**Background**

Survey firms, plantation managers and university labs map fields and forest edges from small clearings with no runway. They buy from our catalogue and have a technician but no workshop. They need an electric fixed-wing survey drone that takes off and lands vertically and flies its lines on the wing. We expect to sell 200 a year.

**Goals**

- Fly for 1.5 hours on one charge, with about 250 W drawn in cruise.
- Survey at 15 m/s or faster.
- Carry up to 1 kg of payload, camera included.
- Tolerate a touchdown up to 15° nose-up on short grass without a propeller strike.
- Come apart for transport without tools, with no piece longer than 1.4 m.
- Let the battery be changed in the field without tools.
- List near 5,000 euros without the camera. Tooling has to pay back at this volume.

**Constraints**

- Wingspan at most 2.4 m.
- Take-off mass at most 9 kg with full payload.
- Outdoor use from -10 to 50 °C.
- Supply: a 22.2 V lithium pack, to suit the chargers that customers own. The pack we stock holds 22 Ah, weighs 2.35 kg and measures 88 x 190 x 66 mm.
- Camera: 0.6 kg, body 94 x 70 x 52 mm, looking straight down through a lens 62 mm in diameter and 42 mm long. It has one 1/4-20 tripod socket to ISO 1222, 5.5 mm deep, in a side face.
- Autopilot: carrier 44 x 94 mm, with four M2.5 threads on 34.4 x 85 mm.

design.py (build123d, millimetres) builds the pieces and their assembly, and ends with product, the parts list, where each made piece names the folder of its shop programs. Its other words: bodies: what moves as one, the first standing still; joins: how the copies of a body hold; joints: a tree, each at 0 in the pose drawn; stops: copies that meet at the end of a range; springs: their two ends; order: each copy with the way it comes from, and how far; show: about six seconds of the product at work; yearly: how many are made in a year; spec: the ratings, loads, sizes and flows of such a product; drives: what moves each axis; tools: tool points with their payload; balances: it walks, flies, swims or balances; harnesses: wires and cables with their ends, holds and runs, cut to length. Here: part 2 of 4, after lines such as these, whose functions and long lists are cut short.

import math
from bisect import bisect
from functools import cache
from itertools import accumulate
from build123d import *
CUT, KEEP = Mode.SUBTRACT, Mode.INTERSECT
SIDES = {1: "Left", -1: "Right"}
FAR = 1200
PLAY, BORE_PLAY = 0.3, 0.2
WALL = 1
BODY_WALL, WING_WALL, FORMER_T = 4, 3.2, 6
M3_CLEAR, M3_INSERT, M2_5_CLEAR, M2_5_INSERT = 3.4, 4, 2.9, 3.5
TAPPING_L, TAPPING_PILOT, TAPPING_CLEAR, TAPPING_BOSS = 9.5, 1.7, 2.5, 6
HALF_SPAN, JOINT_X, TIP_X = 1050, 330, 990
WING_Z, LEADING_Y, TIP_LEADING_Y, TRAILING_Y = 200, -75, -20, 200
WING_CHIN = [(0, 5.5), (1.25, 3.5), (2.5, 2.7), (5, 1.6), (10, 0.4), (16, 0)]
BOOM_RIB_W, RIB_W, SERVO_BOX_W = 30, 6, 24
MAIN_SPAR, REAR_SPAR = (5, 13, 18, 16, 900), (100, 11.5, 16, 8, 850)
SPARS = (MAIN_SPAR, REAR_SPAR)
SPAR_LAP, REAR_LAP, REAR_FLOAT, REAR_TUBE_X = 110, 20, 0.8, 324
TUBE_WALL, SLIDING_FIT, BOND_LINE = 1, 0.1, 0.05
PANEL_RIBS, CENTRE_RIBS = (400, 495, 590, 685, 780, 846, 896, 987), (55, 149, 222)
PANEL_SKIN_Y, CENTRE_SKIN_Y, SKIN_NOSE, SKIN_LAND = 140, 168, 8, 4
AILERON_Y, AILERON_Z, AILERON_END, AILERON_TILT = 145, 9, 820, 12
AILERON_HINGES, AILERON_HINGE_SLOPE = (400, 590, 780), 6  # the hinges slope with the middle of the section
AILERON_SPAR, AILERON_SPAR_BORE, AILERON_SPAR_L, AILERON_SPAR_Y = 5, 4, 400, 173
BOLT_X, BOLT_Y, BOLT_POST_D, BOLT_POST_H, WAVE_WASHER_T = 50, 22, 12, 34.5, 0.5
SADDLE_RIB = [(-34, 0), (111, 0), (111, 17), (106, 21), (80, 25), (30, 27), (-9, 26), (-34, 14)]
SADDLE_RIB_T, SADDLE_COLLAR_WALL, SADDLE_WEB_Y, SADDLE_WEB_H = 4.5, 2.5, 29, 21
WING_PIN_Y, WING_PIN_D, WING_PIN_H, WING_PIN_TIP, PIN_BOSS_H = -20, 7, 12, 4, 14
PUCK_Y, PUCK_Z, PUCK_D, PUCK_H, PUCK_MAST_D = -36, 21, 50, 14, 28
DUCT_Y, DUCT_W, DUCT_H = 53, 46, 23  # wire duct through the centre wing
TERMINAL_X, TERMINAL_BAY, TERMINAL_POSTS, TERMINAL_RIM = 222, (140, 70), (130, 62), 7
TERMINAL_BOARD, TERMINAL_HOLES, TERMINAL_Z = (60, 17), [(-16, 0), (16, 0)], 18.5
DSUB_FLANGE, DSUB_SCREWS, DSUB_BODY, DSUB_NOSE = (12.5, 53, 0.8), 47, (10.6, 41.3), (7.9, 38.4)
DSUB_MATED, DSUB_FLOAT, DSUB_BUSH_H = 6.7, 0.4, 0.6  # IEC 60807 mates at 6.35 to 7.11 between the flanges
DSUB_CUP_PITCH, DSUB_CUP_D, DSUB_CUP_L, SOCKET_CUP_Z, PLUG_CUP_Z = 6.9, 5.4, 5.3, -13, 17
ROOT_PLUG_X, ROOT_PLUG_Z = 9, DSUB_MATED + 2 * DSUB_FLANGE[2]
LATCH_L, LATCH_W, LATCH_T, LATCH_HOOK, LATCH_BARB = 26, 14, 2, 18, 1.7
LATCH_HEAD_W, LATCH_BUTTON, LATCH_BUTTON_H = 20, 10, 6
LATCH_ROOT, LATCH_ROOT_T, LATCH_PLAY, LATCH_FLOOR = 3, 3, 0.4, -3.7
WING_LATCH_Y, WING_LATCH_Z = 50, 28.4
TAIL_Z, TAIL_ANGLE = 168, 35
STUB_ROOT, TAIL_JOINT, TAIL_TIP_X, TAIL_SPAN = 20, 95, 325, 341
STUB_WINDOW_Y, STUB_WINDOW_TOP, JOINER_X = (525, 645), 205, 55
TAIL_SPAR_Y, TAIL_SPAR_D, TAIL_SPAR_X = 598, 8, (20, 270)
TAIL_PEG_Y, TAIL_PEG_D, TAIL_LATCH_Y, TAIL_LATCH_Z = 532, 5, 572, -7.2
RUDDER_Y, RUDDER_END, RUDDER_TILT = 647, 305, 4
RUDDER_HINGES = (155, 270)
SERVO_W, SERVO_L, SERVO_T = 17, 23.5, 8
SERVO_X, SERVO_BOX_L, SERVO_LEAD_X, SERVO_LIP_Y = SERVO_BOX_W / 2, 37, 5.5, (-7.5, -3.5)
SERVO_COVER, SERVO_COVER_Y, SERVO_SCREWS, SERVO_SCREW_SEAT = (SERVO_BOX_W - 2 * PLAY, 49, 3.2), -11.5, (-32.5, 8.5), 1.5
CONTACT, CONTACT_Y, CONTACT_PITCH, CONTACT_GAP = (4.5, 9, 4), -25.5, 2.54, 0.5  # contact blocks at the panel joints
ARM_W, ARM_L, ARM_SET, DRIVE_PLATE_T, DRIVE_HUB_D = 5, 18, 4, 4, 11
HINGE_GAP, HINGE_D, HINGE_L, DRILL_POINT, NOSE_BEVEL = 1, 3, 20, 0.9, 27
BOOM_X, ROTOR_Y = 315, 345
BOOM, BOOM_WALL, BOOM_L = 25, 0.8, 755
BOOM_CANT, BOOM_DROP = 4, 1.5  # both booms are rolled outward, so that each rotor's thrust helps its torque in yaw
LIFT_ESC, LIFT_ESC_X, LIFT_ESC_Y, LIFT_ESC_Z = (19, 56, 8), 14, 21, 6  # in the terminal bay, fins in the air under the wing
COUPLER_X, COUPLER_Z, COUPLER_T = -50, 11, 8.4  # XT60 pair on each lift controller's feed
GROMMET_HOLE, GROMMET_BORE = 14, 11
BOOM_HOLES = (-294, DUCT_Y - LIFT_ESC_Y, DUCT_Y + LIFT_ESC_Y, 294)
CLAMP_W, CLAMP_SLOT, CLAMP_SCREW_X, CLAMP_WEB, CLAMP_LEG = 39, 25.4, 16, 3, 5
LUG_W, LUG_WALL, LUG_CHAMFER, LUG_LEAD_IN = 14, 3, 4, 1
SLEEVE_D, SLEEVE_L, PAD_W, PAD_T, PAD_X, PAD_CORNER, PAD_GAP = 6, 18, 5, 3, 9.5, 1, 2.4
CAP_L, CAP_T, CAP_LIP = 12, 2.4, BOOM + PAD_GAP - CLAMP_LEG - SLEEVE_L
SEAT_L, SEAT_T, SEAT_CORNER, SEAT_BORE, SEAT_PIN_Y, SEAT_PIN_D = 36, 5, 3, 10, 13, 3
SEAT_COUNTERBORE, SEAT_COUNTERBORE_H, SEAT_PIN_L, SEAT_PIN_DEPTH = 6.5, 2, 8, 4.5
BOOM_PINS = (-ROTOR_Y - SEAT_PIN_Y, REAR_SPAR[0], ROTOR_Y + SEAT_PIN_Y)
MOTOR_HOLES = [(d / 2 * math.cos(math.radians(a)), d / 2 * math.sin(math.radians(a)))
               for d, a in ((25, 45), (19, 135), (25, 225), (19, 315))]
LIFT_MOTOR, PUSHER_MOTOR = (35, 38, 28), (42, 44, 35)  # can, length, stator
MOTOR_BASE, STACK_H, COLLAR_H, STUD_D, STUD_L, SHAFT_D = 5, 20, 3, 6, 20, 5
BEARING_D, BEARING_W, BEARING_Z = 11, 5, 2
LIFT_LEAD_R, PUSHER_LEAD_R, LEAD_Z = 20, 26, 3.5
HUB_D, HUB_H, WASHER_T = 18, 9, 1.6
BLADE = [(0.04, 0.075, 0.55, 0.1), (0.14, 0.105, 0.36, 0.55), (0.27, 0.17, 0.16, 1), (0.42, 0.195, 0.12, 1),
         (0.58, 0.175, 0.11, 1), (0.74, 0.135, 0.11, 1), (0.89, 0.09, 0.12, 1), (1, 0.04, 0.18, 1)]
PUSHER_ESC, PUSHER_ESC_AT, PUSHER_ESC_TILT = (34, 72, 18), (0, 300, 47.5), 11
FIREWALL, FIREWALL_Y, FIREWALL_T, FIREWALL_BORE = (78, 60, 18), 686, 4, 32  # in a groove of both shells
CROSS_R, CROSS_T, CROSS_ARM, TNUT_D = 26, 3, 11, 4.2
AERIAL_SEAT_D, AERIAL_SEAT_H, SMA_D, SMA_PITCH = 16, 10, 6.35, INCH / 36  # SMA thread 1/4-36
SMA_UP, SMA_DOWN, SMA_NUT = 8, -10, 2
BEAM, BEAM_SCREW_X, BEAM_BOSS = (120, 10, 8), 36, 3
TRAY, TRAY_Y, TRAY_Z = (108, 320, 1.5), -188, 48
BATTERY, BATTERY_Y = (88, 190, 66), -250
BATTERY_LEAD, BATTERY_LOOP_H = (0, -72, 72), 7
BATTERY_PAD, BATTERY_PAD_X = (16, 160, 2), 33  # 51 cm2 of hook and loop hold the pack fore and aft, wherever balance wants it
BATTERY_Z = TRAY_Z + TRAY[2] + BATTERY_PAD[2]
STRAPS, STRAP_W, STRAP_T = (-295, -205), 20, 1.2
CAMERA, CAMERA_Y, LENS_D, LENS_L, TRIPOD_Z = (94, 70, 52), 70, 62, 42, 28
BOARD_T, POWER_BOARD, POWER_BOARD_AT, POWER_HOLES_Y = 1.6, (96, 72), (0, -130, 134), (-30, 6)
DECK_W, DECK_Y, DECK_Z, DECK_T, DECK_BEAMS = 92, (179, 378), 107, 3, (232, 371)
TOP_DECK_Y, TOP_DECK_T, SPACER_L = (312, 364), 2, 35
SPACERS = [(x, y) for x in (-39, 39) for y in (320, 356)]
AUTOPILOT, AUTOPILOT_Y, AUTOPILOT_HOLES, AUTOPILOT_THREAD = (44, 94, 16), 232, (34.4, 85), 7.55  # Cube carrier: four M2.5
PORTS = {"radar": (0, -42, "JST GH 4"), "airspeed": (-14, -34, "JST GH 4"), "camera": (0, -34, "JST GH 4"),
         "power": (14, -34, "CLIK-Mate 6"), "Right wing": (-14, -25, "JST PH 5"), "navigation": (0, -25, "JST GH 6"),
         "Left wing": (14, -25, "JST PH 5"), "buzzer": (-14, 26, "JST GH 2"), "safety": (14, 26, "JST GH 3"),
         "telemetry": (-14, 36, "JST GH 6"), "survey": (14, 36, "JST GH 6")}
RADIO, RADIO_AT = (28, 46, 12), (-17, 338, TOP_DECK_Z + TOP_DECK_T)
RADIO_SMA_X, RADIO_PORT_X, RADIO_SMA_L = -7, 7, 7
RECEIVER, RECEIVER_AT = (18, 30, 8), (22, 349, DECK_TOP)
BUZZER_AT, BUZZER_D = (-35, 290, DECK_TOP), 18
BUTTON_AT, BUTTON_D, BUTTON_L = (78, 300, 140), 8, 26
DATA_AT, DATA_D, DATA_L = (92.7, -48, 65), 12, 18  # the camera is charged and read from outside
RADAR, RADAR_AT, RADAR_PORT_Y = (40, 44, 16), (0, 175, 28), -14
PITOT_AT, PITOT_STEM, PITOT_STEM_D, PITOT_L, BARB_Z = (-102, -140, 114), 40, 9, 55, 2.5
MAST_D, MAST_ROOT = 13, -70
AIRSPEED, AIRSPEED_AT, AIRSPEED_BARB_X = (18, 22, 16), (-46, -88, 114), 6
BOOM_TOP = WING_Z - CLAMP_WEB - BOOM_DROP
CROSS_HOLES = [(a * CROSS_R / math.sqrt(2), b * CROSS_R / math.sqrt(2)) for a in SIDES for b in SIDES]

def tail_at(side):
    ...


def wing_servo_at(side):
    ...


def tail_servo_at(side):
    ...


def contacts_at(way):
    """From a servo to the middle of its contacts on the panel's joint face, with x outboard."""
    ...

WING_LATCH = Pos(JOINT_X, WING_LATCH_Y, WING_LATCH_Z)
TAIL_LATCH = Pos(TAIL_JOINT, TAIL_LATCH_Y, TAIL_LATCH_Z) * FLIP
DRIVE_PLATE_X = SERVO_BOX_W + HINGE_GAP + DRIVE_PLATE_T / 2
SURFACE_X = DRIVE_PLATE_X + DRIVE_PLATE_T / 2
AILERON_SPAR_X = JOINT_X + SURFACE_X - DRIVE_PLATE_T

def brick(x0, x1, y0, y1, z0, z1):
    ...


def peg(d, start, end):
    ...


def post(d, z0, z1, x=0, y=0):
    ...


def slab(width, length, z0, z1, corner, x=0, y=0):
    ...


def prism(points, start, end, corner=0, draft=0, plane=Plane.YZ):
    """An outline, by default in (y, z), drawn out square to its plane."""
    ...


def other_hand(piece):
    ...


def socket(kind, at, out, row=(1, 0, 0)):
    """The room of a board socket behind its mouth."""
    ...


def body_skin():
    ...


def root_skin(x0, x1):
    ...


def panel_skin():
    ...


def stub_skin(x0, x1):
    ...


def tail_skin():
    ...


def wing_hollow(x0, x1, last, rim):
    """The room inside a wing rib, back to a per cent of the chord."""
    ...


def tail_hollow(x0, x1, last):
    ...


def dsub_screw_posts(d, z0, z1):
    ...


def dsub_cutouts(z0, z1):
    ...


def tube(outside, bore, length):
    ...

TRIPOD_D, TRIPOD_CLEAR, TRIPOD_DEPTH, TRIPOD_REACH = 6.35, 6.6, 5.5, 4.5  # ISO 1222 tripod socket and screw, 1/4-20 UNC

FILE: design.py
def make_top_deck():
    with BuildPart() as part:
        with BuildSketch():
            with Locations((0, sum(TOP_DECK_Y) / 2)):
                RectangleRounded(DECK_W, TOP_DECK_Y[1] - TOP_DECK_Y[0], 5)
            with Locations(SPACERS):
                Circle(M3_CLEAR / 2 + 0.1, mode=CUT)
        extrude(amount=TOP_DECK_T)
    return part.part


def make_firewall():
    with BuildPart() as part:
        with BuildSketch():
            RectangleRounded(*FIREWALL)
            Circle(FIREWALL_BORE / 2, mode=CUT)
            with Locations(CROSS_HOLES):
                Circle(TNUT_D / 2, mode=CUT)
            with GridLocations(2 * PUSHER_LEAD_R, 0, 2, 1):  # motor leads, and the outlet for air that enters round the lens
                SlotOverall(16, 10, rotation=90, mode=CUT)
        extrude(amount=FIREWALL_T)
    return part.part


def make_cross_mount():
    with BuildPart() as part:
        with BuildSketch():
            Circle(FIREWALL_BORE / 2 + 2)
            for angle in (45, -45):
                SlotCenterToCenter(2 * CROSS_R, CROSS_ARM, rotation=angle)
            Circle(5, mode=CUT)
            with Locations(CROSS_HOLES + MOTOR_HOLES):
                Circle(M3_CLEAR / 2, mode=CUT)
        extrude(amount=CROSS_T)
    return part.part


def make_pitot_mast():
    x, y, z = PITOT_AT
    with BuildPart() as part:
        for across, length, height in ((x + 3, 11, 7.5), (x + 16, 20, 10)):
            with BuildSketch(Plane.YZ.offset(across)), Locations((y + 3, z)):
                Ellipse(length, height)
        loft()
        add(body_skin(), mode=CUT)
        add(peg(MAST_D, (x + 5, y, z), (MAST_ROOT, y, z)))
        add(peg(PITOT_STEM_D + BORE_PLAY, PITOT_AT, (0, y, z)), mode=CUT)
    return part.part


# ---------------------------------------------------------------- wing

def spar_channel(y, z, d, x0, x1):
    with BuildPart() as part:
        with BuildSketch(Plane.YZ.offset(x0)), Locations((y, z - 8)):
            SlotCenterToCenter(16, d, rotation=90)
        extrude(amount=x1 - x0)
    return part.solid()


CENTRE_X = JOINT_X - BOOM_RIB_W


def leading_y(x):
    return LEADING_Y + (x - JOINT_X) * (TIP_LEADING_Y - LEADING_Y) / (TIP_X - JOINT_X)


def wing_plan(x0, x1, nose, rear, swept):
    """An upright prism that follows the leading edge at a distance."""
    fronts = [(leading_y(x) if swept else LEADING_Y) + nose for x in (x0, x1)]
    return prism([(x0, fronts[0]), (x1, fronts[1]), (x1, rear), (x0, rear)], -10, 50, plane=Plane.XY)


def under_glue_line(x0, x1, swept):
    """All that lies below the face on which the lower skin is glued."""
    sections = []
    for x in (x0, x1):
        front = leading_y(x) if swept else LEADING_Y
        unit = (TRAILING_Y - front) / 100
        line = [(front + along * unit, high * unit + WING_WALL) for along, high in WING_CHIN[2:]]
        ahead, behind = LEADING_Y - 25, TRAILING_Y + 5
        sections.append(Wire.make_polygon([(x, y, z) for y, z in ((ahead, -25), (ahead, line[0][1]), *line, (behind, WING_WALL), (behind, -25))]))
    return Solid.make_loft(sections, ruled=True)


def centre_skin_plan():
    return wing_plan(-CENTRE_X - 3, CENTRE_X + 3, SKIN_NOSE, CENTRE_SKIN_Y, False)


def centre_wing_pockets():
    end, nose, rear = CENTRE_X + 5, SKIN_NOSE + SKIN_LAND, CENTRE_SKIN_Y - SKIN_LAND
    room, half = Pos(0, 0, -WING_WALL) * root_skin(-end, end), FORMER_T / 2
    bay_front, bay_rear = DUCT_Y - TERMINAL_BAY[1] / 2 - half, DUCT_Y + TERMINAL_BAY[1] / 2 + half
    inner, *outer = [(a + half, b - half) for a, b in zip(CENTRE_RIBS, (*CENTRE_RIBS[1:], CENTRE_X - half))]
    cells = [(*inner, nose, rear), *((*cell, *span) for cell in outer for span in ((nose, bay_front), (bay_rear - LEADING_Y + 2, rear)))]
    cells += [(-b, -a, *span) for a, b, *span in cells] + [(8 - BOLT_X, BOLT_X - 8, PUCK_Y + PUCK_D / 2 + 5 - LEADING_Y, rear)]
    pockets = [under_glue_line(-end, end, False) & centre_skin_plan(), *(room & wing_plan(*cell, False) for cell in cells)]
    pockets += [spar_channel(y, z, d, -end, end) for y, z, d, _, _ in SPARS]
    pockets.append(brick(-TERMINAL_X, TERMINAL_X, DUCT_Y - DUCT_W / 2, DUCT_Y + DUCT_W / 2, -5, DUCT_H))
    pockets.append(brick(-BOLT_X, BOLT_X, MAIN_SPAR[0], DUCT_Y + SADDLE_WEB_Y, -5, SADDLE_WEB_H))
    pockets.append(puck_well())
    for side in SIDES:
        bay = sorted((side * (TERMINAL_X - TERMINAL_BAY[0] / 2), side * end))
        pockets.append(brick(*bay, DUCT_Y - TERMINAL_BAY[1] / 2, DUCT_Y + TERMINAL_BAY[1] / 2, -5, DUCT_H))
        pockets.append(prism([(y, z or -5) for y, z in SADDLE_RIB], side * BOLT_X - SADDLE_RIB_T / 2, side * BOLT_X + SADDLE_RIB_T / 2))
        pockets.append(post(BOLT_POST_D, -5, BOLT_POST_H + 3, side * BOLT_X, BOLT_Y))
        pockets.append(post(BOLT_POST_D, -5, PIN_BOSS_H, side * BOLT_X, WING_PIN_Y))
        pockets += [spar_channel(y, z, d + 2 * SADDLE_COLLAR_WALL, side * BOLT_X - 10, side * BOLT_X + 10) for y, z, d, _, _ in SPARS]
    return pockets


def centre_skin_stock():
    """The wing within the lower skin's outline, less the openings for saddle, navigation receiver and terminal bays."""
    with BuildPart() as part:
        add(root_skin(-CENTRE_X, CENTRE_X))
        add(centre_skin_plan(), mode=KEEP)
        add([slab(2 * BOLT_X + BOLT_POST_D + 2, 150, -5, 50, 3, y=38), post(PUCK_D + 4, -5, 50, y=PUCK_Y)], mode=CUT)
        add([slab(*TERMINAL_BAY, -5, 50, 3, side * TERMINAL_X, DUCT_Y) for side in SIDES], mode=CUT)
    return part.part


def make_centre_lower_skin():
    with BuildPart() as part:
        add(centre_skin_stock())
        add(under_glue_line(-JOINT_X, JOINT_X, False), mode=KEEP)
    return part.part


def puck_well():
    return Solid.make_cone(PUCK_D / 2 + 2, PUCK_D / 2 + 0.6, 42, Plane((0, PUCK_Y, -5)))


def make_centre_wing():
    with BuildPart() as part:
        add(root_skin(-CENTRE_X, CENTRE_X))
        add(centre_wing_pockets(), mode=CUT)
    return part.part


def make_wing_saddle():
    """Two ribs that take both cross tubes, the wing bolts and the bridge's pins, with the shelf for the root plugs between them."""
    inboard, outboard = BOLT_X - BOLT_POST_D / 2, BOLT_X + BOLT_POST_D / 2
    with BuildPart() as part:
        add(prism(SADDLE_RIB, BOLT_X - SADDLE_RIB_T / 2, BOLT_X + SADDLE_RIB_T / 2))
        add([post(BOLT_POST_D, 0, BOLT_POST_H, BOLT_X, BOLT_Y), post(BOLT_POST_D, 0, PIN_BOSS_H, BOLT_X, WING_PIN_Y)])
        add([peg(d + 2 * SADDLE_COLLAR_WALL, (inboard, y, z), (outboard, y, z)) for y, z, d, _, _ in SPARS])
        with Locations((0, DUCT_Y)):
            add(brick(0, ROOT_PLUG_X + 8, -SADDLE_WEB_Y, SADDLE_WEB_Y, ROOT_PLUG_Z, ROOT_PLUG_Z + 3))
            with GridLocations(0, 2 * SADDLE_WEB_Y - 2, 1, 2):
                add(brick(0, BOLT_X, -1, 1, 1, SADDLE_WEB_H))
        add(post(5.8, 0, BOLT_POST_H, BOLT_X, BOLT_Y), mode=CUT)
        with BuildSketch(Plane.YZ.offset(inboard)):
            for y, z, d, _, _ in SPARS:
                with Locations((y, z)):
                    Circle((d + BORE_PLAY) / 2)
            with Locations((DUCT_Y, 14)), GridLocations(25, 0, 2, 1):
                RectangleRounded(20, 12, 3)
        extrude(amount=BOLT_POST_D, mode=CUT)
        with Locations((ROOT_PLUG_X, DUCT_Y, ROOT_PLUG_Z)):
            add(dsub_screw_posts(TAPPING_BOSS, 0, TAPPING_L))
            add(dsub_cutouts(0, TAPPING_L), mode=CUT)
        mirror(about=Plane.YZ)
        # A round hole for one pin, a slot for the other
        with BuildSketch():
            with Locations((BOLT_X, WING_PIN_Y)):
                Circle((WING_PIN_D + PLAY) / 2)
            with Locations((-BOLT_X, WING_PIN_Y)):
                SlotCenterToCenter(1, WING_PIN_D + PLAY)
        extrude(amount=WING_PIN_H + 0.6, mode=CUT)
    return part.part


def latch_leaf():
    """A tapered spring leaf that reaches across a joint. Its head has a barb on each side of a button, which stands proud of the skin."""
    half = LATCH_T / 2
    leaf = [(LATCH_ROOT, half - LATCH_ROOT_T), (LATCH_ROOT, half), (-LATCH_HOOK, half), (-LATCH_HOOK, -half)]
    head = [(-LATCH_HOOK, -half), (-LATCH_HOOK, half + LATCH_BARB), (-LATCH_HOOK - 2, half + LATCH_BARB), (-LATCH_L, 0.2), (-LATCH_L, -half)]
    with BuildPart() as part:
        add(slab(LATCH_BUTTON, LATCH_BUTTON, 0, LATCH_BUTTON_H, 2, x=LATCH_BUTTON / 2 - LATCH_L))
        chamfer(part.edges().group_by(Axis.Z)[-1], 0.5)
        add(prism(leaf, -LATCH_W / 2, LATCH_W / 2, plane=Plane.XZ))
        add(prism(head, -LATCH_HEAD_W / 2, LATCH_HEAD_W / 2, plane=Plane.XZ))
    return part.solid()


def latch_post(depth):
    """The web across a root rib from which the leaf springs."""
    return brick(LATCH_ROOT, RIB_W - 0.5, -LATCH_W / 2 - 1, LATCH_W / 2 + 1, -depth, 2)


def latch_relief():
    half = LATCH_W / 2 + 0.6
    return brick(-1, LATCH_ROOT, -half, half, LATCH_FLOOR, LATCH_T / 2 + 0.6)


def latch_guide():
    return brick(-LATCH_L - 3, -0.5, -LATCH_HEAD_W / 2 - 1.6, LATCH_HEAD_W / 2 + 1.6, -4.8, 2.3)


def latch_ways():
    """The leaf's slot, whose floor stops it, the window in which its barbs catch, and the gate through which its button slides."""
    half, gate = LATCH_HEAD_W / 2 + PLAY, LATCH_BUTTON / 2 + LATCH_PLAY
    return [brick(-LATCH_L - 1, 1, -half, half, LATCH_FLOOR, LATCH_T / 2 + LATCH_PLAY), brick(-LATCH_L - 1, LATCH_PLAY - LATCH_HOOK, -half, half, 0, 10),
            brick(-LATCH_L, 1, -gate, gate, 0, 10)]


def contact_holder():
    depth, width, height = CONTACT
    return brick(-CONTACT_GAP - depth - WALL, -0.5, -width / 2 - 1.2, width / 2 + 1.2, -height / 2 - 1.2, height / 2 + 1.2)


def contact_pocket():
    """The spring contacts are pushed in from the joint face, against a shoulder on each side of their wires."""
    depth, half, high = CONTACT[0] + CONTACT_GAP, (CONTACT[1] + BORE_PLAY) / 2, (CONTACT[2] + BORE_PLAY) / 2
    return brick(-depth, 1, -half, half, -high, high).fuse(brick(-depth - 2, 0, 1 - half, half - 1, -high, high))


@cache
def make_left_boom_rib():
    with BuildPart() as part:
        add(root_skin(CENTRE_X, JOINT_X))
        add(wing_hollow(CENTRE_X + WALL, JOINT_X - WALL, 90, 1.2), mode=CUT)
        add(slab(BOOM_RIB_W - 8, 180, -1, 3, 3, BOOM_X, 65), mode=CUT)
        for (y, z, d, _, _), reach in zip(SPARS, (JOINT_X, REAR_TUBE_X)):
            add(peg(d + 2.6, (CENTRE_X, y, z), (JOINT_X, y, z)))
            add(peg(d + 4, (BOOM_X - LUG_W / 2 - PLAY, y, z), (REAR_TUBE_X + 0.5, y, z)), mode=CUT)
            add(peg(d + BORE_PLAY, (CENTRE_X, y, z), (reach, y, z)), mode=CUT)
        with BuildSketch(Plane.YZ.offset(JOINT_X)), Locations(REAR_SPAR[:2]):
            SlotCenterToCenter(2 * REAR_FLOAT, REAR_SPAR[3] + SLIDING_FIT)
        extrude(amount=REAR_TUBE_X - JOINT_X, mode=CUT)
        chamfer(part.edges(Select.LAST).group_by(Axis.X)[-1], 0.6)
        with BuildSketch(Plane.YZ.offset(CENTRE_X)), Locations((DUCT_Y, 13)):
            RectangleRounded(62, 19, 4)
        extrude(amount=2 * WALL, mode=CUT)
        with Locations(wing_servo_at(1) * contacts_at(1)):
            add(contact_holder())
            add(contact_pocket(), mode=CUT)
        with BuildSketch(Plane.YZ.offset(CENTRE_X)), Locations((-32, 16)):
            SlotOverall(44, 17)
        extrude(amount=BOOM_RIB_W, mode=CUT)
        add(WING_LATCH * latch_guide())
        for way in latch_ways():
            add(WING_LATCH * way, mode=CUT)
    return part.part


def make_right_boom_rib():
    return other_hand(make_left_boom_rib())


def servo_bay(way):
    """Pocket, cover recess, screw pilots, arm notch and the seat of the contact pads, about the output axis.

    The servo drops in, then slides outboard into its drive plate.
    """
    half, top, pads = (SERVO_W + PLAY) / 2, SERVO_T / 2, (CONTACT[1] + BORE_PLAY) / 2
    front, rear = (SERVO_COVER_Y + end * (SERVO_COVER[1] / 2 + PLAY) for end in (-1, 1))
    return [brick(*sorted((-way * SERVO_BOX_W, way * half)), top - SERVO_L - PLAY / 2, top + PLAY / 2, -top, top + 1),
            brick(-SERVO_BOX_W, SERVO_BOX_W, front, rear, top, top + 10),
            *(post(TAPPING_PILOT, top + SERVO_SCREW_SEAT - TAPPING_L - 0.6, top, y=y) for y in SERVO_SCREWS),
            brick(*sorted((way * half, way * SERVO_BOX_W)), SERVO_LIP_Y[0] - PLAY, ARM_L + ARM_W - 1, -ARM_W / 2 - PLAY, top + 10),
            brick(*sorted((-way * SERVO_BOX_W, way * (CONTACT[0] - SERVO_X))), CONTACT_Y - pads, 0, top - CONTACT[2], top + 1),
            brick(*sorted((-way * SERVO_X, 0)), CONTACT_Y - pads + 1, 0, top - CONTACT[2], top + 1),
            brick(*sorted((way * (CONTACT[0] + WALL - SERVO_X), way * half)), CONTACT_Y - pads + 1, 0, -2, top + 1)]


@cache
def make_left_panel_rib():
    with BuildPart() as part:
        add(panel_skin())
        split(bisect_by=Plane.YZ.offset(JOINT_X + SERVO_BOX_W), keep=Keep.BOTTOM)
        add(brick(JOINT_X + RIB_W, FAR, -FAR, AILERON_Y - SERVO_BOX_L, -FAR, FAR), mode=CUT)
        add(wing_hollow(JOINT_X - 1, JOINT_X + RIB_W - 1.5, 60, 3), mode=CUT)
        add(prism([(AILERON_Y - 35.5, 1.2), (AILERON_Y - 2, 1.2), (AILERON_Y - 2, 3.6), (AILERON_Y - 35.5, 10.4)], JOINT_X, JOINT_X + SERVO_BOX_W - WALL), mode=CUT)
        add(prism([(AILERON_Y + 15, 1.2), (AILERON_Y + 45, 1.2), (AILERON_Y + 45, 4.2), (AILERON_Y + 15, 11.6)], JOINT_X, JOINT_X + SERVO_BOX_W - WALL), mode=CUT)
        y, z, _, d, _ = MAIN_SPAR
        add(peg(d + 4, (JOINT_X, y, z), (JOINT_X + RIB_W, y, z)))
        for y, z, _, d, _ in SPARS:
            add(peg(d + BORE_PLAY, (JOINT_X, y, z), (FAR, y, z)), mode=CUT)
        add(WING_LATCH * latch_relief(), mode=CUT)
        add([WING_LATCH * latch_post(WING_LATCH_Z - 2), WING_LATCH * latch_leaf()])
        for room in servo_bay(1):
            add(wing_servo_at(1) * room, mode=CUT)
    return part.part


def make_right_panel_rib():
    return other_hand(make_left_panel_rib())


def fixed_panel(skin, joint, hinge_y, surface_end):
    """The foam of a wing or tail panel: its skin less root rib, servo box and control surface."""
    with BuildPart() as part:
        add(skin)
        split(bisect_by=Plane.YZ.offset(joint + RIB_W))
        add(brick(0, joint + SERVO_BOX_W, hinge_y - SERVO_BOX_L, FAR, -FAR, FAR), mode=CUT)
        add(brick(0, joint + SURFACE_X + HINGE_GAP, hinge_y - DRIVE_HUB_D / 2 - HINGE_GAP, FAR, -FAR, FAR), mode=CUT)
        add(brick(0, surface_end + HINGE_GAP, hinge_y - HINGE_GAP, FAR, -FAR, FAR), mode=CUT)
    return part.part


def control_surface(skin, x0, x1, y, z):
    """The skin behind a hinge line, its nose bevelled on both sides."""
    nose, back = y + HINGE_GAP, 20 * math.tan(math.radians(NOSE_BEVEL))
    with BuildPart() as part:
        add(skin)
        add(prism([(nose, z + 2), (nose, z - 2), (nose + back, z - 22), (FAR, z - 22), (FAR, z + 22), (nose + back, z + 22)], x0, x1), mode=KEEP)
    return part.part


def hinge_holes(stations, y, z, slope=0):
    depth, radius = HINGE_L + HINGE_GAP, HINGE_D / 2
    with BuildPart() as hole:
        with BuildSketch():
            Polygon((0, -depth - DRILL_POINT), (radius, -depth), (radius, depth), (0, depth + DRILL_POINT), align=None)
        revolve(axis=Axis.Y)
    return [Pos(x, y, z) * Rot(-slope, 0, 0) * hole.solid() for x in stations]


def wing_panel_blank():
    return fixed_panel(panel_skin(), JOINT_X, AILERON_Y, AILERON_END)


def panel_skin_plan():
    return wing_plan(JOINT_X, PANEL_RIBS[-1] + 1, SKIN_NOSE, PANEL_SKIN_Y, True)


def wing_panel_pockets():
    room, half, nose = Pos(0, 0, -WING_WALL) * panel_skin(), FORMER_T / 2, SKIN_NOSE + SKIN_LAND
    cells = [(a + half, b - half, nose, PANEL_SKIN_Y - SKIN_LAND) for a, b in zip(PANEL_RIBS, PANEL_RIBS[1:])]
    cells.append((JOINT_X + RIB_W + FORMER_T, PANEL_RIBS[0] - half, nose, AILERON_Y - SERVO_BOX_L - SKIN_LAND))
    return [under_glue_line(CENTRE_X, HALF_SPAN, True) & panel_skin_plan(), *(room & wing_plan(*cell, True) for cell in cells),
            *(spar_channel(y, z, d, JOINT_X + 1, reach) for y, z, _, d, reach in SPARS)]


@cache
def make_left_wing_panel():
    with BuildPart() as part:
        add(wing_panel_blank())
        add(wing_panel_pockets(), mode=CUT)
        add(hinge_holes(AILERON_HINGES, AILERON_Y, AILERON_Z, AILERON_HINGE_SLOPE), mode=CUT)
    return part.part


def make_right_wing_panel():
    return other_hand(make_left_wing_panel())


def panel_skin_stock():
    return wing_panel_blank() & panel_skin_plan()


def make_left_lower_skin():
    with BuildPart() as part:
        add(panel_skin_stock())
        add(under_glue_line(CENTRE_X, HALF_SPAN, True), mode=KEEP)
    return part.part


def make_right_lower_skin():
    return other_hand(make_left_lower_skin())


def aileron_blank():
    return control_surface(panel_skin(), JOINT_X + SURFACE_X, AILERON_END, AILERON_Y, AILERON_Z)


def aileron_groove():
    """For the square spar that carries the drive plate's torque along the aileron."""
    half = AILERON_SPAR / 2
    return brick(AILERON_SPAR_X, AILERON_SPAR_X + AILERON_SPAR_L, AILERON_SPAR_Y - half, AILERON_SPAR_Y + half, -1, AILERON_SPAR)


def make_left_aileron():
    with BuildPart() as part:
        add(aileron_blank())
        add(aileron_groove(), mode=CUT)
        add(hinge_holes(AILERON_HINGES, AILERON_Y, AILERON_Z, AILERON_HINGE_SLOPE), mode=CUT)
    return part.part


def make_right_aileron():
    return other_hand(make_left_aileron())


def drive_plate(surface, y, z, tilt):
    """The hard end of a control surface, about its hinge line; the servo arm is bedded in its slot with epoxy, free of play."""
    end = surface.faces().sort_by(Axis.X)[0]
    with BuildPart() as part:
        extrude(Pos(-end.center().X - DRIVE_PLATE_T / 2, -y, -z) * end, DRIVE_PLATE_T, dir=(1, 0, 0))
        add(peg(DRIVE_HUB_D, (-DRIVE_PLATE_T / 2, 0, 0), (DRIVE_PLATE_T / 2, 0, 0)))
        with BuildSketch(Plane.YZ.rotated((ARM_SET - tilt, 0, 0))), Locations((ARM_L / 2, 0)):
            SlotCenterToCenter(ARM_L, ARM_W + BORE_PLAY)
        extrude(amount=DRIVE_PLATE_T, both=True, mode=CUT)
    return part.part


def make_aileron_drive_plate():
    half = (AILERON_SPAR + BORE_PLAY) / 2
    with BuildPart() as part:
        add(drive_plate(aileron_blank(), AILERON_Y, AILERON_Z, AILERON_TILT))
        with Locations((0, AILERON_SPAR_Y - AILERON_Y, -AILERON_Z)):
            add(brick(-DRIVE_PLATE_T, DRIVE_PLATE_T, -half, half, -1, AILERON_SPAR), mode=CUT)
    return part.part


def make_terminal_frame():
    """Glued under the bay's roof; the board hangs between the shelves of the two lift controllers and their plugs."""
    roof, edge = DUCT_H - 1.5, LIFT_ESC_Y + LIFT_ESC[0] / 2
    with BuildPart() as part:
        add(slab(*TERMINAL_BAY, DUCT_H - TERMINAL_RIM, DUCT_H, 3))
        add(slab(*(size - 2.4 for size in TERMINAL_BAY), 0, roof, 1.8), mode=CUT)
        add([slab(length, 54, 0, DUCT_H, 5, x) for x, length in ((-36, 56), (LIFT_ESC_X, 22), (50, 28))], mode=CUT)
        for x, half, z in ((LIFT_ESC_X, 18, LIFT_ESC_Z), (COUPLER_X, 4, COUPLER_Z + COUPLER_T / 2)):
            shelf = [(edge - 16, z), (edge, z), (edge, roof), (edge - 1.5, roof), (edge - 1.5, z + 1.5), (edge - 16, z + 1.5)]
            add([prism([(way * y, high) for y, high in shelf], x - half, x + half) for way in SIDES])
        with GridLocations(*TERMINAL_POSTS, 2, 2):
            add(post(TAPPING_BOSS, 0, DUCT_H))
            add(post(TAPPING_PILOT, 0, TAPPING_L), mode=CUT)
        with Locations((LIFT_ESC_X, 0)), Locations(TERMINAL_HOLES):
            add(post(2 * M2_5_INSERT, TERMINAL_Z, DUCT_H))
            add([post(M2_5_CLEAR, TERMINAL_Z, DUCT_H), post(M2_5_INSERT, TERMINAL_Z, TERMINAL_Z + 4)], mode=CUT)
    return part.part


COVER_T = 1.5


def make_terminal_cover():
    with BuildPart() as part:
        with BuildSketch():
            RectangleRounded(TERMINAL_BAY[0] + 4, TERMINAL_BAY[1] + 4, 4)
            with Locations((LIFT_ESC_X, 0)), GridLocations(0, 2 * LIFT_ESC_Y, 1, 2):
                RectangleRounded(LIFT_ESC[1] + 1, LIFT_ESC[0] + 1, 2, mode=CUT)
            with GridLocations(*TERMINAL_POSTS, 2, 2):
                Circle(TAPPING_CLEAR / 2 + 0.1, mode=CUT)
        extrude(amount=COVER_T)
    return part.part


def make_servo_cover():
    """Its lips straddle the servo, and keep the arm in the drive plate."""
    with BuildPart() as part:
        add(slab(*SERVO_COVER[:2], 0, SERVO_COVER[2], 1, y=SERVO_COVER_Y))
        add(brick(-SERVO_COVER[0] / 2, SERVO_COVER[0] / 2, *SERVO_LIP_Y, -3, 0))
        add(brick(-(SERVO_W + PLAY) / 2, (SERVO_W + PLAY) / 2, *SERVO_LIP_Y, -3, 0), mode=CUT)
        with Locations([(0, y, SERVO_COVER[2]) for y in SERVO_SCREWS]):
            CounterBoreHole(TAPPING_CLEAR / 2, 2.4, SERVO_COVER[2] - SERVO_SCREW_SEAT)
    return part.part


# ---------------------------------------------------------------- tail

def tail_sleeve(d, x0, x1):
    return peg(d, (x0, TAIL_SPAR_Y, 0), (x1, TAIL_SPAR_Y, 0))


def make_tail_joiner():
    """Ties the two tail spars together inside the fuselage."""
    height = STUB_WINDOW_TOP - TAIL_Z
    reach = (height - 6) / math.tan(math.radians(TAIL_ANGLE)) - 3
    with BuildPart() as part:
        add(prism([(0, 4), (reach, height - 4), (reach, height), (0, height)], -TAIL_SPAR_Y - 2, -TAIL_SPAR_Y + 2, plane=Plane.XZ))
        with Locations(Rot(0, -TAIL_ANGLE, 0)):
            add(tail_sleeve(TAIL_SPAR_D + 4, -5, JOINER_X))
            add(tail_sleeve(TAIL_SPAR_D + BORE_PLAY, TAIL_SPAR_X[0] - 1, TAIL_JOINT), mode=CUT)
        split(bisect_by=Plane.YZ)
        mirror(about=Plane.YZ)
    return part.part


@cache
def make_left_tail_stub():
    with BuildPart() as part:
        add(stub_skin(STUB_ROOT, TAIL_JOINT))
        add(tail_at(1).inverse() * body_skin(), mode=CUT)
        add(tail_hollow(0, TAIL_JOINT - 1.5, 92), mode=CUT)
        add(tail_sleeve(TAIL_SPAR_D + 4, JOINER_X + 0.1, TAIL_JOINT))
        add(tail_sleeve(TAIL_SPAR_D + BORE_PLAY, 0, TAIL_JOINT), mode=CUT)
        add(peg(TAIL_PEG_D + PLAY, (0, TAIL_PEG_Y, 0), (TAIL_JOINT, TAIL_PEG_Y, 0)), mode=CUT)
        with Locations(tail_servo_at(1) * contacts_at(-1)):
            add(contact_holder())
            add(contact_pocket(), mode=CUT)
        add(TAIL_LATCH * latch_guide())
        for way in latch_ways():
            add(TAIL_LATCH * way, mode=CUT)
    return part.part

def make_right_tail_stub():
    return other_hand(make_left_tail_stub())


@cache
def make_left_tail_rib():
    with BuildPart() as part:
        add(tail_skin())
        split(bisect_by=Plane.YZ.offset(TAIL_JOINT + SERVO_BOX_W), keep=Keep.BOTTOM)
        add(brick(TAIL_JOINT + RIB_W, FAR, -FAR, RUDDER_Y - SERVO_BOX_L, -FAR, FAR), mode=CUT)
        add(tail_hollow(TAIL_JOINT - 1, TAIL_JOINT + RIB_W - WALL, 38), mode=CUT)
        add(prism([(RUDDER_Y + 15, -4.2), (RUDDER_Y + 37, -1.4), (RUDDER_Y + 37, 1.4), (RUDDER_Y + 15, 4.2)], TAIL_JOINT, TAIL_JOINT + SERVO_BOX_W - WALL), mode=CUT)
        add(tail_sleeve(TAIL_SPAR_D + BORE_PLAY, 0, FAR), mode=CUT)
        add(peg(TAIL_PEG_D, (TAIL_JOINT - 6, TAIL_PEG_Y, 0), (TAIL_JOINT + RIB_W - 0.5, TAIL_PEG_Y, 0)))
        chamfer(part.edges().sort_by(Axis.X)[0], 1)
        add(TAIL_LATCH * latch_relief(), mode=CUT)
        add([TAIL_LATCH * latch_post(2 - 2 * TAIL_LATCH_Z), TAIL_LATCH * latch_leaf()])
        for room in servo_bay(-1):
            add(tail_servo_at(1) * room, mode=CUT)
    return part.part


def make_right_tail_rib():
    return other_hand(make_left_tail_rib())


def tail_panel_blank():
    return fixed_panel(tail_skin(), TAIL_JOINT, RUDDER_Y, RUDDER_END)


def tail_spar_room():
    return peg(TAIL_SPAR_D - SLIDING_FIT, (TAIL_SPAR_X[0], TAIL_SPAR_Y, 0), (TAIL_SPAR_X[1], TAIL_SPAR_Y, 0))


def make_left_tail_panel():
    with BuildPart() as part:
        add(tail_panel_blank())
        add(tail_spar_room(), mode=CUT)
        add(hinge_holes(RUDDER_HINGES, RUDDER_Y, 0), mode=CUT)
    return part.part


def make_right_tail_panel():
    return other_hand(make_left_tail_panel())


def ruddervator_blank():
    return control_surface(tail_skin(), TAIL_JOINT + SURFACE_X, RUDDER_END, RUDDER_Y, 0)


def make_left_ruddervator():
    with BuildPart() as part:
        add(ruddervator_blank())
        add(hinge_holes(RUDDER_HINGES, RUDDER_Y, 0), mode=CUT)
    return part.part


def make_right_ruddervator():
    return other_hand(make_left_ruddervator())


def make_ruddervator_drive_plate():
    return drive_plate(ruddervator_blank(), RUDDER_Y, 0, RUDDER_TILT)


# ---------------------------------------------------------------- booms

def make_boom():
    with BuildPart() as part:
        with BuildSketch(Plane.XZ):
            Rectangle(BOOM, BOOM)
            Rectangle(BOOM - 2 * BOOM_WALL, BOOM - 2 * BOOM_WALL, mode=CUT)
        extrude(amount=BOOM_L / 2, both=True)
        add([post(GROMMET_HOLE, 0, BOOM, y=y) for y in BOOM_HOLES], mode=CUT)
        add([post(SEAT_PIN_D + 0.2, 0, BOOM, y=y) for y in BOOM_PINS], mode=CUT)
    return part.part


def clamp_axis(spar):
    """Height of a cross tube above the boom, up the middle of its clamp."""
    return (WING_Z + spar[1] - BOOM_TOP) / math.cos(math.radians(BOOM_CANT))


def boom_clamp(spar):
    """Sits astride the boom; its lug is bonded on a cross tube, and the slant of its bore gives the boom its cant."""
    d, axis = spar[2], clamp_axis(spar)
    half = d / 2 + LUG_WALL
    with BuildPart() as part:
        add(brick(-CLAMP_W / 2, CLAMP_W / 2, -half, half, -CLAMP_LEG, CLAMP_WEB))
        add(brick(-LUG_W / 2, LUG_W / 2, -half, half, 0, axis + half))
        chamfer(part.edges().filter_by(Axis.X).group_by(Axis.Z)[-1], LUG_CHAMFER)
        add(brick(-CLAMP_SLOT / 2, CLAMP_SLOT / 2, -half, half, -CLAMP_LEG, 0), mode=CUT)
        with Locations(Pos(0, 0, axis) * Rot(0, 90 - BOOM_CANT, 0)):
            add(post(d, -LUG_W, LUG_W), mode=CUT)
            add(Solid.make_cone(d / 2 - 1, d / 2 + 2, 3, Plane((0, 0, LUG_W / 2 - LUG_LEAD_IN - 1))), mode=CUT)
        with GridLocations(2 * CLAMP_SCREW_X, 0, 2, 1):
            Hole(1.5)
    return part.part


def make_main_boom_clamp():
    return boom_clamp(MAIN_SPAR)


def make_rear_boom_clamp():
    """Its pin sets the boom fore and aft."""
    with BuildPart() as part:
        add(boom_clamp(REAR_SPAR))
        add(post(SEAT_PIN_D, 0, SEAT_PIN_DEPTH), mode=CUT)
    return part.part


def make_clamp_pad():
    with BuildPart() as part:
        with BuildSketch():
            RectangleRounded(PAD_W, CAP_L, PAD_CORNER)
        extrude(amount=PAD_T)
    return part.part


def make_clamp_cap():
    with BuildPart() as part:
        add(slab(CLAMP_W, CAP_L, -CAP_T, CAP_LIP, SEAT_CORNER))
        add(brick(-CLAMP_SLOT / 2, CLAMP_SLOT / 2, -CAP_L, CAP_L, 0, CAP_LIP), mode=CUT)
        with GridLocations(2 * CLAMP_SCREW_X, 0, 2, 1):
            Hole(M3_CLEAR / 2)
    return part.part


def make_motor_seat():
    with BuildPart() as part:
        add(slab(CLAMP_W, SEAT_L, -CLAMP_LEG, SEAT_T, SEAT_CORNER))
        add(brick(-CLAMP_SLOT / 2, CLAMP_SLOT / 2, -SEAT_L, SEAT_L, -CLAMP_LEG, 0), mode=CUT)
        Hole(SEAT_BORE / 2)
        with GridLocations(2 * CLAMP_SCREW_X, 0, 2, 1):
            Hole(1.5)
        with Locations((0, SEAT_PIN_Y)):
            Hole(SEAT_PIN_D / 2)
        with Locations(MOTOR_HOLES):
            Hole(M3_CLEAR / 2)
            add(post(SEAT_COUNTERBORE, 0, SEAT_COUNTERBORE_H), mode=CUT)
    return part.part


# ---------------------------------------------------------------- boards

BOARD_CORNER = 2
POWER_HOLES = [(side * BEAM_SCREW_X, y) for y in POWER_HOLES_Y for side in SIDES]


def board(size, holes, d):
    with BuildPart() as part:
        with BuildSketch():
            RectangleRounded(*size, BOARD_CORNER)
            with Locations(holes):
                Circle(d / 2, mode=CUT)
        extrude(amount=BOARD_T)
    return part.part


def make_power_board():
    return board(POWER_BOARD, POWER_HOLES, 3.2)


def make_terminal_board():
    return board(TERMINAL_BOARD, TERMINAL_HOLES, 3)


# ---------------------------------------------------------------- bought drives

def stack_z(motor):
    return (motor[1] + 2 - STACK_H) / 2


def bearing_heights(motor):
    return BEARING_Z, motor[1] - 3.5 - BEARING_W


def stator_stack(motor):
    """Twelve laminated teeth with their pole shoes."""
    radius = motor[2] / 2
    with BuildPart() as part:
        with BuildSketch(Plane.XY.offset(stack_z(motor))):
            Circle(radius)
            Circle(radius - 1, mode=CUT)
            with PolarLocations(radius, 12, 15):
                Rectangle(4, 1.5, mode=CUT)
            Circle(8.5)
            with PolarLocations((radius + 7.5) / 2, 12):
                Rectangle(radius - 8.5, 2)
        extrude(amount=STACK_H)
    return part.part


def stator(motor, boot):
    low, high = bearing_heights(motor)
    with BuildPart() as part:
        add(post(motor[0], 0, MOTOR_BASE))
        chamfer(part.edges().sort_by(Axis.Z)[0], 1)
        add(boot)
        add(post(BEARING_D + 3, 0, high + BEARING_W))
        add(stator_stack(motor))
        Hole(BEARING_D / 2 - 0.7)
        add([post(BEARING_D, 0, low + BEARING_W), post(BEARING_D, high, motor[1])], mode=CUT)
        with Locations(MOTOR_HOLES):
            add(post(3, 0, MOTOR_BASE), mode=CUT)
    return part.part


def winding(motor):
    outside, z = motor[2] - 2.6, stack_z(motor)
    with BuildPart() as part:
        add(post(outside, z - 2.5, z + STACK_H + 2.5))
        Hole(8.8)
        with PolarLocations(outside / 2, 12, 15):
            add(brick(9.6 - outside / 2, 1, -0.3, 0.3, 0, motor[1]), mode=CUT)
        add(stator_stack(motor), mode=CUT)
    return part.part


def bell(motor):
    """Can with fourteen magnets, vented end, shaft with its circlip, and the propeller stud."""
    d, length, stack = motor
    with BuildPart() as part:
        add(post(d, MOTOR_BASE + 1, length))
        chamfer(part.edges().sort_by(Axis.Z)[-1], 2)
        add(post(d - 2.4, 0, length - 3), mode=CUT)
        with PolarLocations(stack / 2 + 0.4, 14):
            add(brick(0, 2.2, -2.4, 2.4, stack_z(motor), stack_z(motor) + STACK_H))
        with PolarLocations(d / 3, 6):
            add(post(d / 6, length - 3, length), mode=CUT)
        add(post(HUB_D - 2, length, length + COLLAR_H))
        add(post(STUD_D, length, length + COLLAR_H + STUD_L))
        add(post(SHAFT_D - 0.04, 0.5, length))
        add([post(6.8, BEARING_Z - 0.8, BEARING_Z - 0.1), post(6.8, length - 3.5, length)])
    return part.part


def make_lift_motor_stator():
    return stator(LIFT_MOTOR, brick(-8, 8, -LIFT_LEAD_R, -12, 1, MOTOR_BASE + 0.4))


def make_pusher_motor_stator():
    return stator(PUSHER_MOTOR, brick(15, PUSHER_LEAD_R + 3, -6.5, 6.5, 1, MOTOR_BASE))


def blade(size, hand):
    """Along +x, pulling towards +z; with hand 1 its leading edge faces +y."""
    radius, pitch = size[0] / 2, size[1]
    form = [(-0.6, 0.06), (-0.3, 0.42), (0.05, 0.65), (0.3, 0.45), (0.4, 0), (0.3, -0.3), (0.05, -0.35), (-0.3, -0.24), (-0.6, -0.12)]
    sections = []
    for out, chord, thickness, twist in BLADE:
        angle = twist * math.degrees(math.atan2(pitch, 2 * math.pi * out * radius))
        points = [Vector(out, hand * u * chord, v * chord * thickness) * radius for u, v in form]
        outline = Wire([Edge.make_spline(points, parameters=list(range(len(form)))), Edge.make_line(points[-1], points[0])])
        sections.append(Pos(0, 0, HUB_H / 2 - 0.5) * Rot(hand * angle, 0, 0) * outline)
    return Solid.make_loft(sections)


def propeller(size, hand):
    with BuildPart() as part:
        add(post(HUB_D, 0, HUB_H), rotation=(0, 0, 90))
        with PolarLocations(0, 2):
            add(blade(size, hand))
        Hole(STUD_D / 2 + 0.05)
    return part.part


def make_servo():
    with BuildPart() as part:
        add(brick(-SERVO_W / 2, SERVO_W / 2, SERVO_T / 2 - SERVO_L, SERVO_T / 2, -SERVO_T / 2, SERVO_T / 2))
        chamfer(part.edges().filter_by(Axis.X), 0.6)
        add(peg(4, (SERVO_W / 2 - 5, 0, 0), (SERVO_W, 0, 0)), mode=CUT)
    return part.part


def make_servo_plug():
    """The plug on a servo's lead: three flat pads, flush with the panel's root."""
    with BuildPart() as part:
        Box(*CONTACT, align=(Align.MIN, Align.CENTER, Align.CENTER))
        chamfer(part.edges().filter_by(Axis.X), 0.4)
    return part.part


def make_panel_socket():
    """As the latched panel holds them: the plungers are pressed in by 1 of their 1.4."""
    with BuildPart() as part:
        with Locations((-CONTACT[0] - CONTACT_GAP, 0)):
            add(make_servo_plug())
        with GridLocations(0, CONTACT_PITCH, 1, 3):
            add(peg(1.1, (-CONTACT_GAP, 0, 0), (0, 0, 0)))
    return part.part


def make_servo_arm():
    arm_x = DRIVE_PLATE_X - SERVO_X
    with BuildPart() as part:
        with BuildSketch(Plane.YZ.offset(arm_x)), Locations((ARM_L / 2, 0)):
            SlotCenterToCenter(ARM_L, ARM_W)
        extrude(amount=1.5, both=True)
        add(peg(3.9, (SERVO_W / 2 - 5, 0, 0), (arm_x, 0, 0)))
    return part.part


def hinge_leaf(way):
    with BuildPart() as part:
        add(peg(HINGE_D - 0.05, (0, -way * 1.2, 0), (0, way * HINGE_L, 0)))
        chamfer(part.edges().filter_by(GeomType.CIRCLE), 0.6)
    return part.part


def make_hinge_fork():
    with BuildPart() as part:
        add(hinge_leaf(-1))
        add(brick(-0.55, 0.55, -1.9, 2, -2, 2), mode=CUT)
        add(peg(0.9, (-1, 0, 0), (1, 0, 0)))
    return part.part


def make_hinge_eye():
    with BuildPart() as part:
        add(hinge_leaf(1))
        add([brick(0.5, 2, -2, 1.9, -2, 2), brick(-2, -0.5, -2, 1.9, -2, 2)], mode=CUT)
        add(peg(1, (-1, 0, 0), (1, 0, 0)), mode=CUT)
    return part.part


def carbon_tube(d, under, length):
    """Ground under its nominal size, for a bond line or a sliding fit."""
    return tube(d - under, d - 2 * TUBE_WALL, length)


def make_aileron_spar():
    with BuildPart() as part:
        with BuildSketch():
            Rectangle(AILERON_SPAR, AILERON_SPAR)
            Circle(AILERON_SPAR_BORE / 2, mode=CUT)
        extrude(amount=AILERON_SPAR_L)
    return part.part


# ---------------------------------------------------------------- bought electrics

def case(size, corner=2):
    with BuildPart() as part:
        add(slab(size[0], size[1], 0, size[2], corner))
        chamfer(part.edges().group_by(Axis.Z)[-1], 0.6)
    return part.part


def make_lift_controller():
    with BuildPart() as part:
        add(case(LIFT_ESC, 1.5))
        with GridLocations(3, 0, 5, 1):
            add(brick(-0.8, 0.8, -20, 20, LIFT_ESC[2] - 2, LIFT_ESC[2]), mode=CUT)
    return part.part


def make_pusher_controller():
    with BuildPart() as part:
        add(case(PUSHER_ESC))
        with GridLocations(4, 0, 7, 1):
            add(brick(-1.2, 1.2, -PUSHER_ESC[1], PUSHER_ESC[1], 0, 5), mode=CUT)
    return part.part


def make_battery():
    with BuildPart() as part:
        Box(*BATTERY, align=(Align.CENTER, Align.CENTER, Align.MIN))
        fillet(part.edges(), 3)
        add(slab(30, 14, BATTERY[2] - 1, BATTERY_LEAD[2] + 5, 2, y=BATTERY_LEAD[1] - 7))
        with BuildSketch(Plane.XZ), Locations((0, BATTERY[2] - 2)):  # lifting loop
            SlotOverall(BATTERY[0] - 8, 2 * (BATTERY_LOOP_H + 2))
            offset(amount=-STRAP_T, mode=CUT)
        extrude(amount=STRAP_W / 2, both=True)
    return part.part


def make_battery_strap():
    width, height = BATTERY[0], BATTERY_Z + BATTERY[2] - TRAY_Z
    with BuildPart() as part:
        with BuildSketch(Plane.XZ), Locations((0, height / 2)):
            RectangleRounded(width + 2 * STRAP_T, height + 2 * STRAP_T, STRAP_T)
            Rectangle(width, height, mode=CUT)
        extrude(amount=STRAP_W / 2, both=True)
    return part.part


def make_battery_pad():
    with BuildPart() as part:
        Box(*BATTERY_PAD, align=(Align.CENTER, Align.CENTER, Align.MIN))
    return part.part


CAMERA_PORT, CAMERA_USB = (37, CAMERA[1] / 2, 44), (15, -CAMERA[1] / 2, 14)


def make_camera():
    with BuildPart() as part:
        add(case(CAMERA, 6))
        add(post(LENS_D - 4, -LENS_L, 0))
        add([post(LENS_D, -8, 0), post(LENS_D, -LENS_L + 4, -16)])
        add(Solid.make_cone(25, 17, 4, Plane((0, 0, -LENS_L))), mode=CUT)
        add(peg(TRIPOD_D, (0, CAMERA[1] / 2 - TRIPOD_DEPTH, TRIPOD_Z), (0, CAMERA[1], TRIPOD_Z)), mode=CUT)
        add(socket("JST GH 4", CAMERA_PORT, (0, 1, 0)), mode=CUT)
        add(socket("USB-C", CAMERA_USB, (0, -1, 0)), mode=CUT)
    return part.part


def make_data_socket():
    """With its weather cap shut."""
    with BuildPart() as part:
        add([post(DATA_D - 0.1, -DATA_L, 0), post(DATA_D + 4, 0, 1.5), post(DATA_D + 2, 0, 4)])
        fillet(part.edges().sort_by(Axis.Z)[-1], 1.5)
    return part.part


def make_autopilot():
    width, length, height = AUTOPILOT
    with BuildPart() as part:
        add(case(AUTOPILOT, 3))
        add(Pos(0, 0, height) * case((38, 38, 15), 4))
        add([socket(kind, (x, y, height), (0, 0, 1)) for x, y, kind in PORTS.values()], mode=CUT)
        add(brick(-18, 14, length / 2 - 6, length, height / 2 - 4, height / 2 + 4), mode=CUT)  # servo rail
        with GridLocations(*AUTOPILOT_HOLES, 2, 2):
            add(post(2.5, 0, AUTOPILOT_THREAD), mode=CUT)
    return part.part


def make_radio():
    """Telemetry radio and survey receiver: a case with an SMA jack and a serial port in front."""
    front, z = -RADIO[1] / 2, RADIO[2] / 2
    with BuildPart() as part:
        add(case(RADIO))
        add(peg(SMA_D, (RADIO_SMA_X, front, z), (RADIO_SMA_X, front - RADIO_SMA_L, z)))
        add(socket("JST GH 6", (RADIO_PORT_X, front, z), (0, -1, 0)), mode=CUT)
    return part.part


def make_control_receiver():
    with BuildPart() as part:
        add(case(RECEIVER))
        add(socket("JST GH 3", (0, -RECEIVER[1] / 2, RECEIVER[2] / 2), (0, -1, 0)), mode=CUT)
    return part.part


def make_landing_radar():
    with BuildPart() as part:
        add(case(RADAR, 3))
        add(socket("JST GH 4", (0, RADAR_PORT_Y, RADAR[2]), (0, 0, 1)), mode=CUT)
    return part.part


def make_navigation_receiver():
    with BuildPart() as part:
        add(post(PUCK_D, 0, PUCK_H))
        fillet(part.edges().sort_by(Axis.Z)[-1], 3)
        add(socket("JST GH 6", (0, 0, 0), (0, 0, -1)), mode=CUT)
    return part.part


def make_buzzer():
    with BuildPart() as part:
        add(post(BUZZER_D, 0, 7))
        chamfer(part.edges().sort_by(Axis.Z)[-1], 1)
        add(post(3, 4, 7), mode=CUT)
    return part.part


def make_safety_button():
    with BuildPart() as part:
        add([post(BUTTON_D - 0.1, -BUTTON_L, 0), post(BUTTON_D + 3, 0, 1.5), post(BUTTON_D - 2, 0, 3.5)])
        fillet(part.edges().sort_by(Axis.Z)[-1], 1)
    return part.part


def make_airspeed_sensor():
    front = -AIRSPEED[1] / 2
    with BuildPart() as part:
        Box(*AIRSPEED)
        chamfer(part.edges().filter_by(Axis.X), 1)
        add([peg(2, (AIRSPEED_BARB_X, front, z), (AIRSPEED_BARB_X, front - 4, z)) for z in (BARB_Z, -BARB_Z)])
        add(socket("JST GH 4", (0, -front, -4), (0, 1, 0)), mode=CUT)
    return part.part


def make_pitot_tube():
    with BuildPart() as part:
        add(peg(4, (0, -PITOT_L, 0), (0, 0, 0)))
        fillet(part.edges().sort_by(Axis.Y)[0], 1.2)
        add(peg(PITOT_STEM_D, (-3, 0, 0), (PITOT_STEM, 0, 0)))
        add([peg(2, (0, 0, z), (PITOT_STEM + 4, 0, z)) for z in (BARB_Z, -BARB_Z)])
        add([peg(1.2, (0, -PITOT_L, 0), (0, 12 - PITOT_L, 0)), post(0.8, -3, 3, y=20 - PITOT_L)], mode=CUT)
    return part.part


def hexagon(flats, z0, z1):
    with BuildPart() as part:
        with BuildSketch(Plane.XY.offset(z0)):
            RegularPolygon(flats / 2, 6, major_radius=False)
        extrude(amount=z1 - z0)
    return part.part


def make_aerial_bulkhead():
    with BuildPart() as part:
        add(post(SMA_D, SMA_DOWN, SMA_UP))
        add(hexagon(8, -4, -2))
    return part.part


def make_bulkhead_nut():
    with BuildPart() as part:
        add(hexagon(8, 0, SMA_NUT))
        Hole(SMA_D / 2)
    return part.part


def aerial(profile, crown):
    """Turned about its SMA coupling."""
    depth = SMA_UP - SMA_NUT + 0.6
    with BuildPart() as part:
        with BuildSketch(Plane.XZ):
            Polygon((0, depth), (SMA_D / 2, depth), (SMA_D / 2, 0), *profile, (0, profile[-1][1]), align=None)
        revolve(axis=Axis.Z)
        fillet(part.edges().filter_by(GeomType.CIRCLE).sort_by(Axis.Z)[-1], crown)
    return part.part


def make_telemetry_aerial():
    return aerial([(4.5, 0), (4.5, 10), (4, 11), (3.5, 30)], 2.5)


def make_survey_antenna():
    return aerial([(4.5, 0), (4.5, 9), (12, 11), (14, 15), (14, 24), (13.5, 25), (13, 86)], 7)


def dsub_back(flange, cups):
    """Insulator and solder cups behind a flange. The power cups are angled, so that their wires leave sideways."""
    with BuildPart() as part:
        add(slab(*DSUB_BODY, *sorted((flange, flange + math.copysign(5, cups))), 2))
        with Locations([(0, k * DSUB_CUP_PITCH) for k in (-2, -1, 1, 2)]):
            add([post(DSUB_CUP_D - 1, flange, cups), peg(DSUB_CUP_D, (-DSUB_CUP_D / 2, 0, cups), (DSUB_CUP_L, 0, cups))])
        add(brick(-1.5, 1.5, -3.5, 3.5, *sorted((flange, cups))))
    return part.solid()


def make_root_socket():
    """Flange on the bridge, nose upward. It floats on the two bushes that its screws hold."""
    with BuildPart() as part:
        add(slab(*DSUB_NOSE, 0, DSUB_FLANGE[2] + 6.1, 2.5))
        chamfer(part.edges().group_by(Axis.Z)[-1], 0.6)
        add(slab(*DSUB_FLANGE[:2], 0, DSUB_FLANGE[2], 1))
        add(dsub_back(0, SOCKET_CUP_Z))
        add(dsub_screw_posts(5, 0, DSUB_FLANGE[2] + DSUB_BUSH_H))
        with GridLocations(0, DSUB_SCREWS, 1, 2):
            Hole(1.5)
    return part.part


def make_root_plug():
    flange, (width, length) = ROOT_PLUG_Z - DSUB_FLANGE[2], DSUB_NOSE
    with BuildPart() as part:
        add(slab(*DSUB_FLANGE[:2], flange, ROOT_PLUG_Z, 1))
        add(slab(width + 1.5, length + 1.5, flange - 5.9, flange, 3))
        add(slab(width + 0.5, length + 0.5, 0, flange, 2.6), mode=CUT)
        add(dsub_back(ROOT_PLUG_Z, PLUG_CUP_Z))
        with GridLocations(0, DSUB_SCREWS, 1, 2):
            Hole(1.5)
    return part.part


def make_grommet():
    with BuildPart() as part:
        add(post(GROMMET_HOLE, -BOOM_WALL, 0))
        add([post(GROMMET_HOLE + 3, z, z + 1.2) for z in (0, -BOOM_WALL - 1.2)])
        Hole(GROMMET_BORE / 2)
        rims = part.edges().filter_by(GeomType.CIRCLE).group_by(Axis.Z)
        fillet(rims[0] + rims[-1], 0.9)
    return part.part


# ---------------------------------------------------------------- fasteners

def screw(d, length, head_d, head_h, crown, key):
    with BuildPart() as part:
        add(post(head_d, 0, head_h))
        fillet(part.edges().sort_by(Axis.Z)[-1], crown)
        add(post(d, -length, 0))
        chamfer(part.edges().sort_by(Axis.Z)[0], d / 8)
        add(hexagon(key, 0.4 * head_h, head_h), mode=CUT)
    return part.part


def thumb_screw(d, length, head_d, head_h):
    with BuildPart() as part:
        add(post(head_d, 0, head_h))
        chamfer(part.edges().sort_by(Axis.Z)[-1], 0.8)
        with PolarLocations(head_d / 2 + 0.4, 12):
            Hole(1)
        add(post(d, -length, 0))
        chamfer(part.edges().sort_by(Axis.Z)[0], d / 8)
    return part.part


def dowel(d, length):
    with BuildPart() as part:
        add(post(d, 0, length))
        chamfer(part.edges().filter_by(GeomType.CIRCLE), d / 10)
    return part.part


def make_seat_pin():
    """A slotted spring pin as it sits in its hole; free, it is 0.4 larger."""
    with BuildPart() as part:
        add(dowel(SEAT_PIN_D, SEAT_PIN_L))
        Hole(SEAT_PIN_D / 2 - 0.6)
        add(brick(-0.1, 0.1, 0, SEAT_PIN_D, 0, SEAT_PIN_L), mode=CUT)
    return part.part


def heat_set_insert(d, length):
    with BuildPart() as part:
        add(post(d + 1, -length, 0))
        Hole(d / 2)
    return part.part


def make_propeller_nut():
    with BuildPart() as part:
        add(hexagon(10, 0, 5.2))
        add(Solid.make_cone(4.7, 4, 1.8, Plane((0, 0, 5.2))))
        Hole(STUD_D / 2)
    return part.part
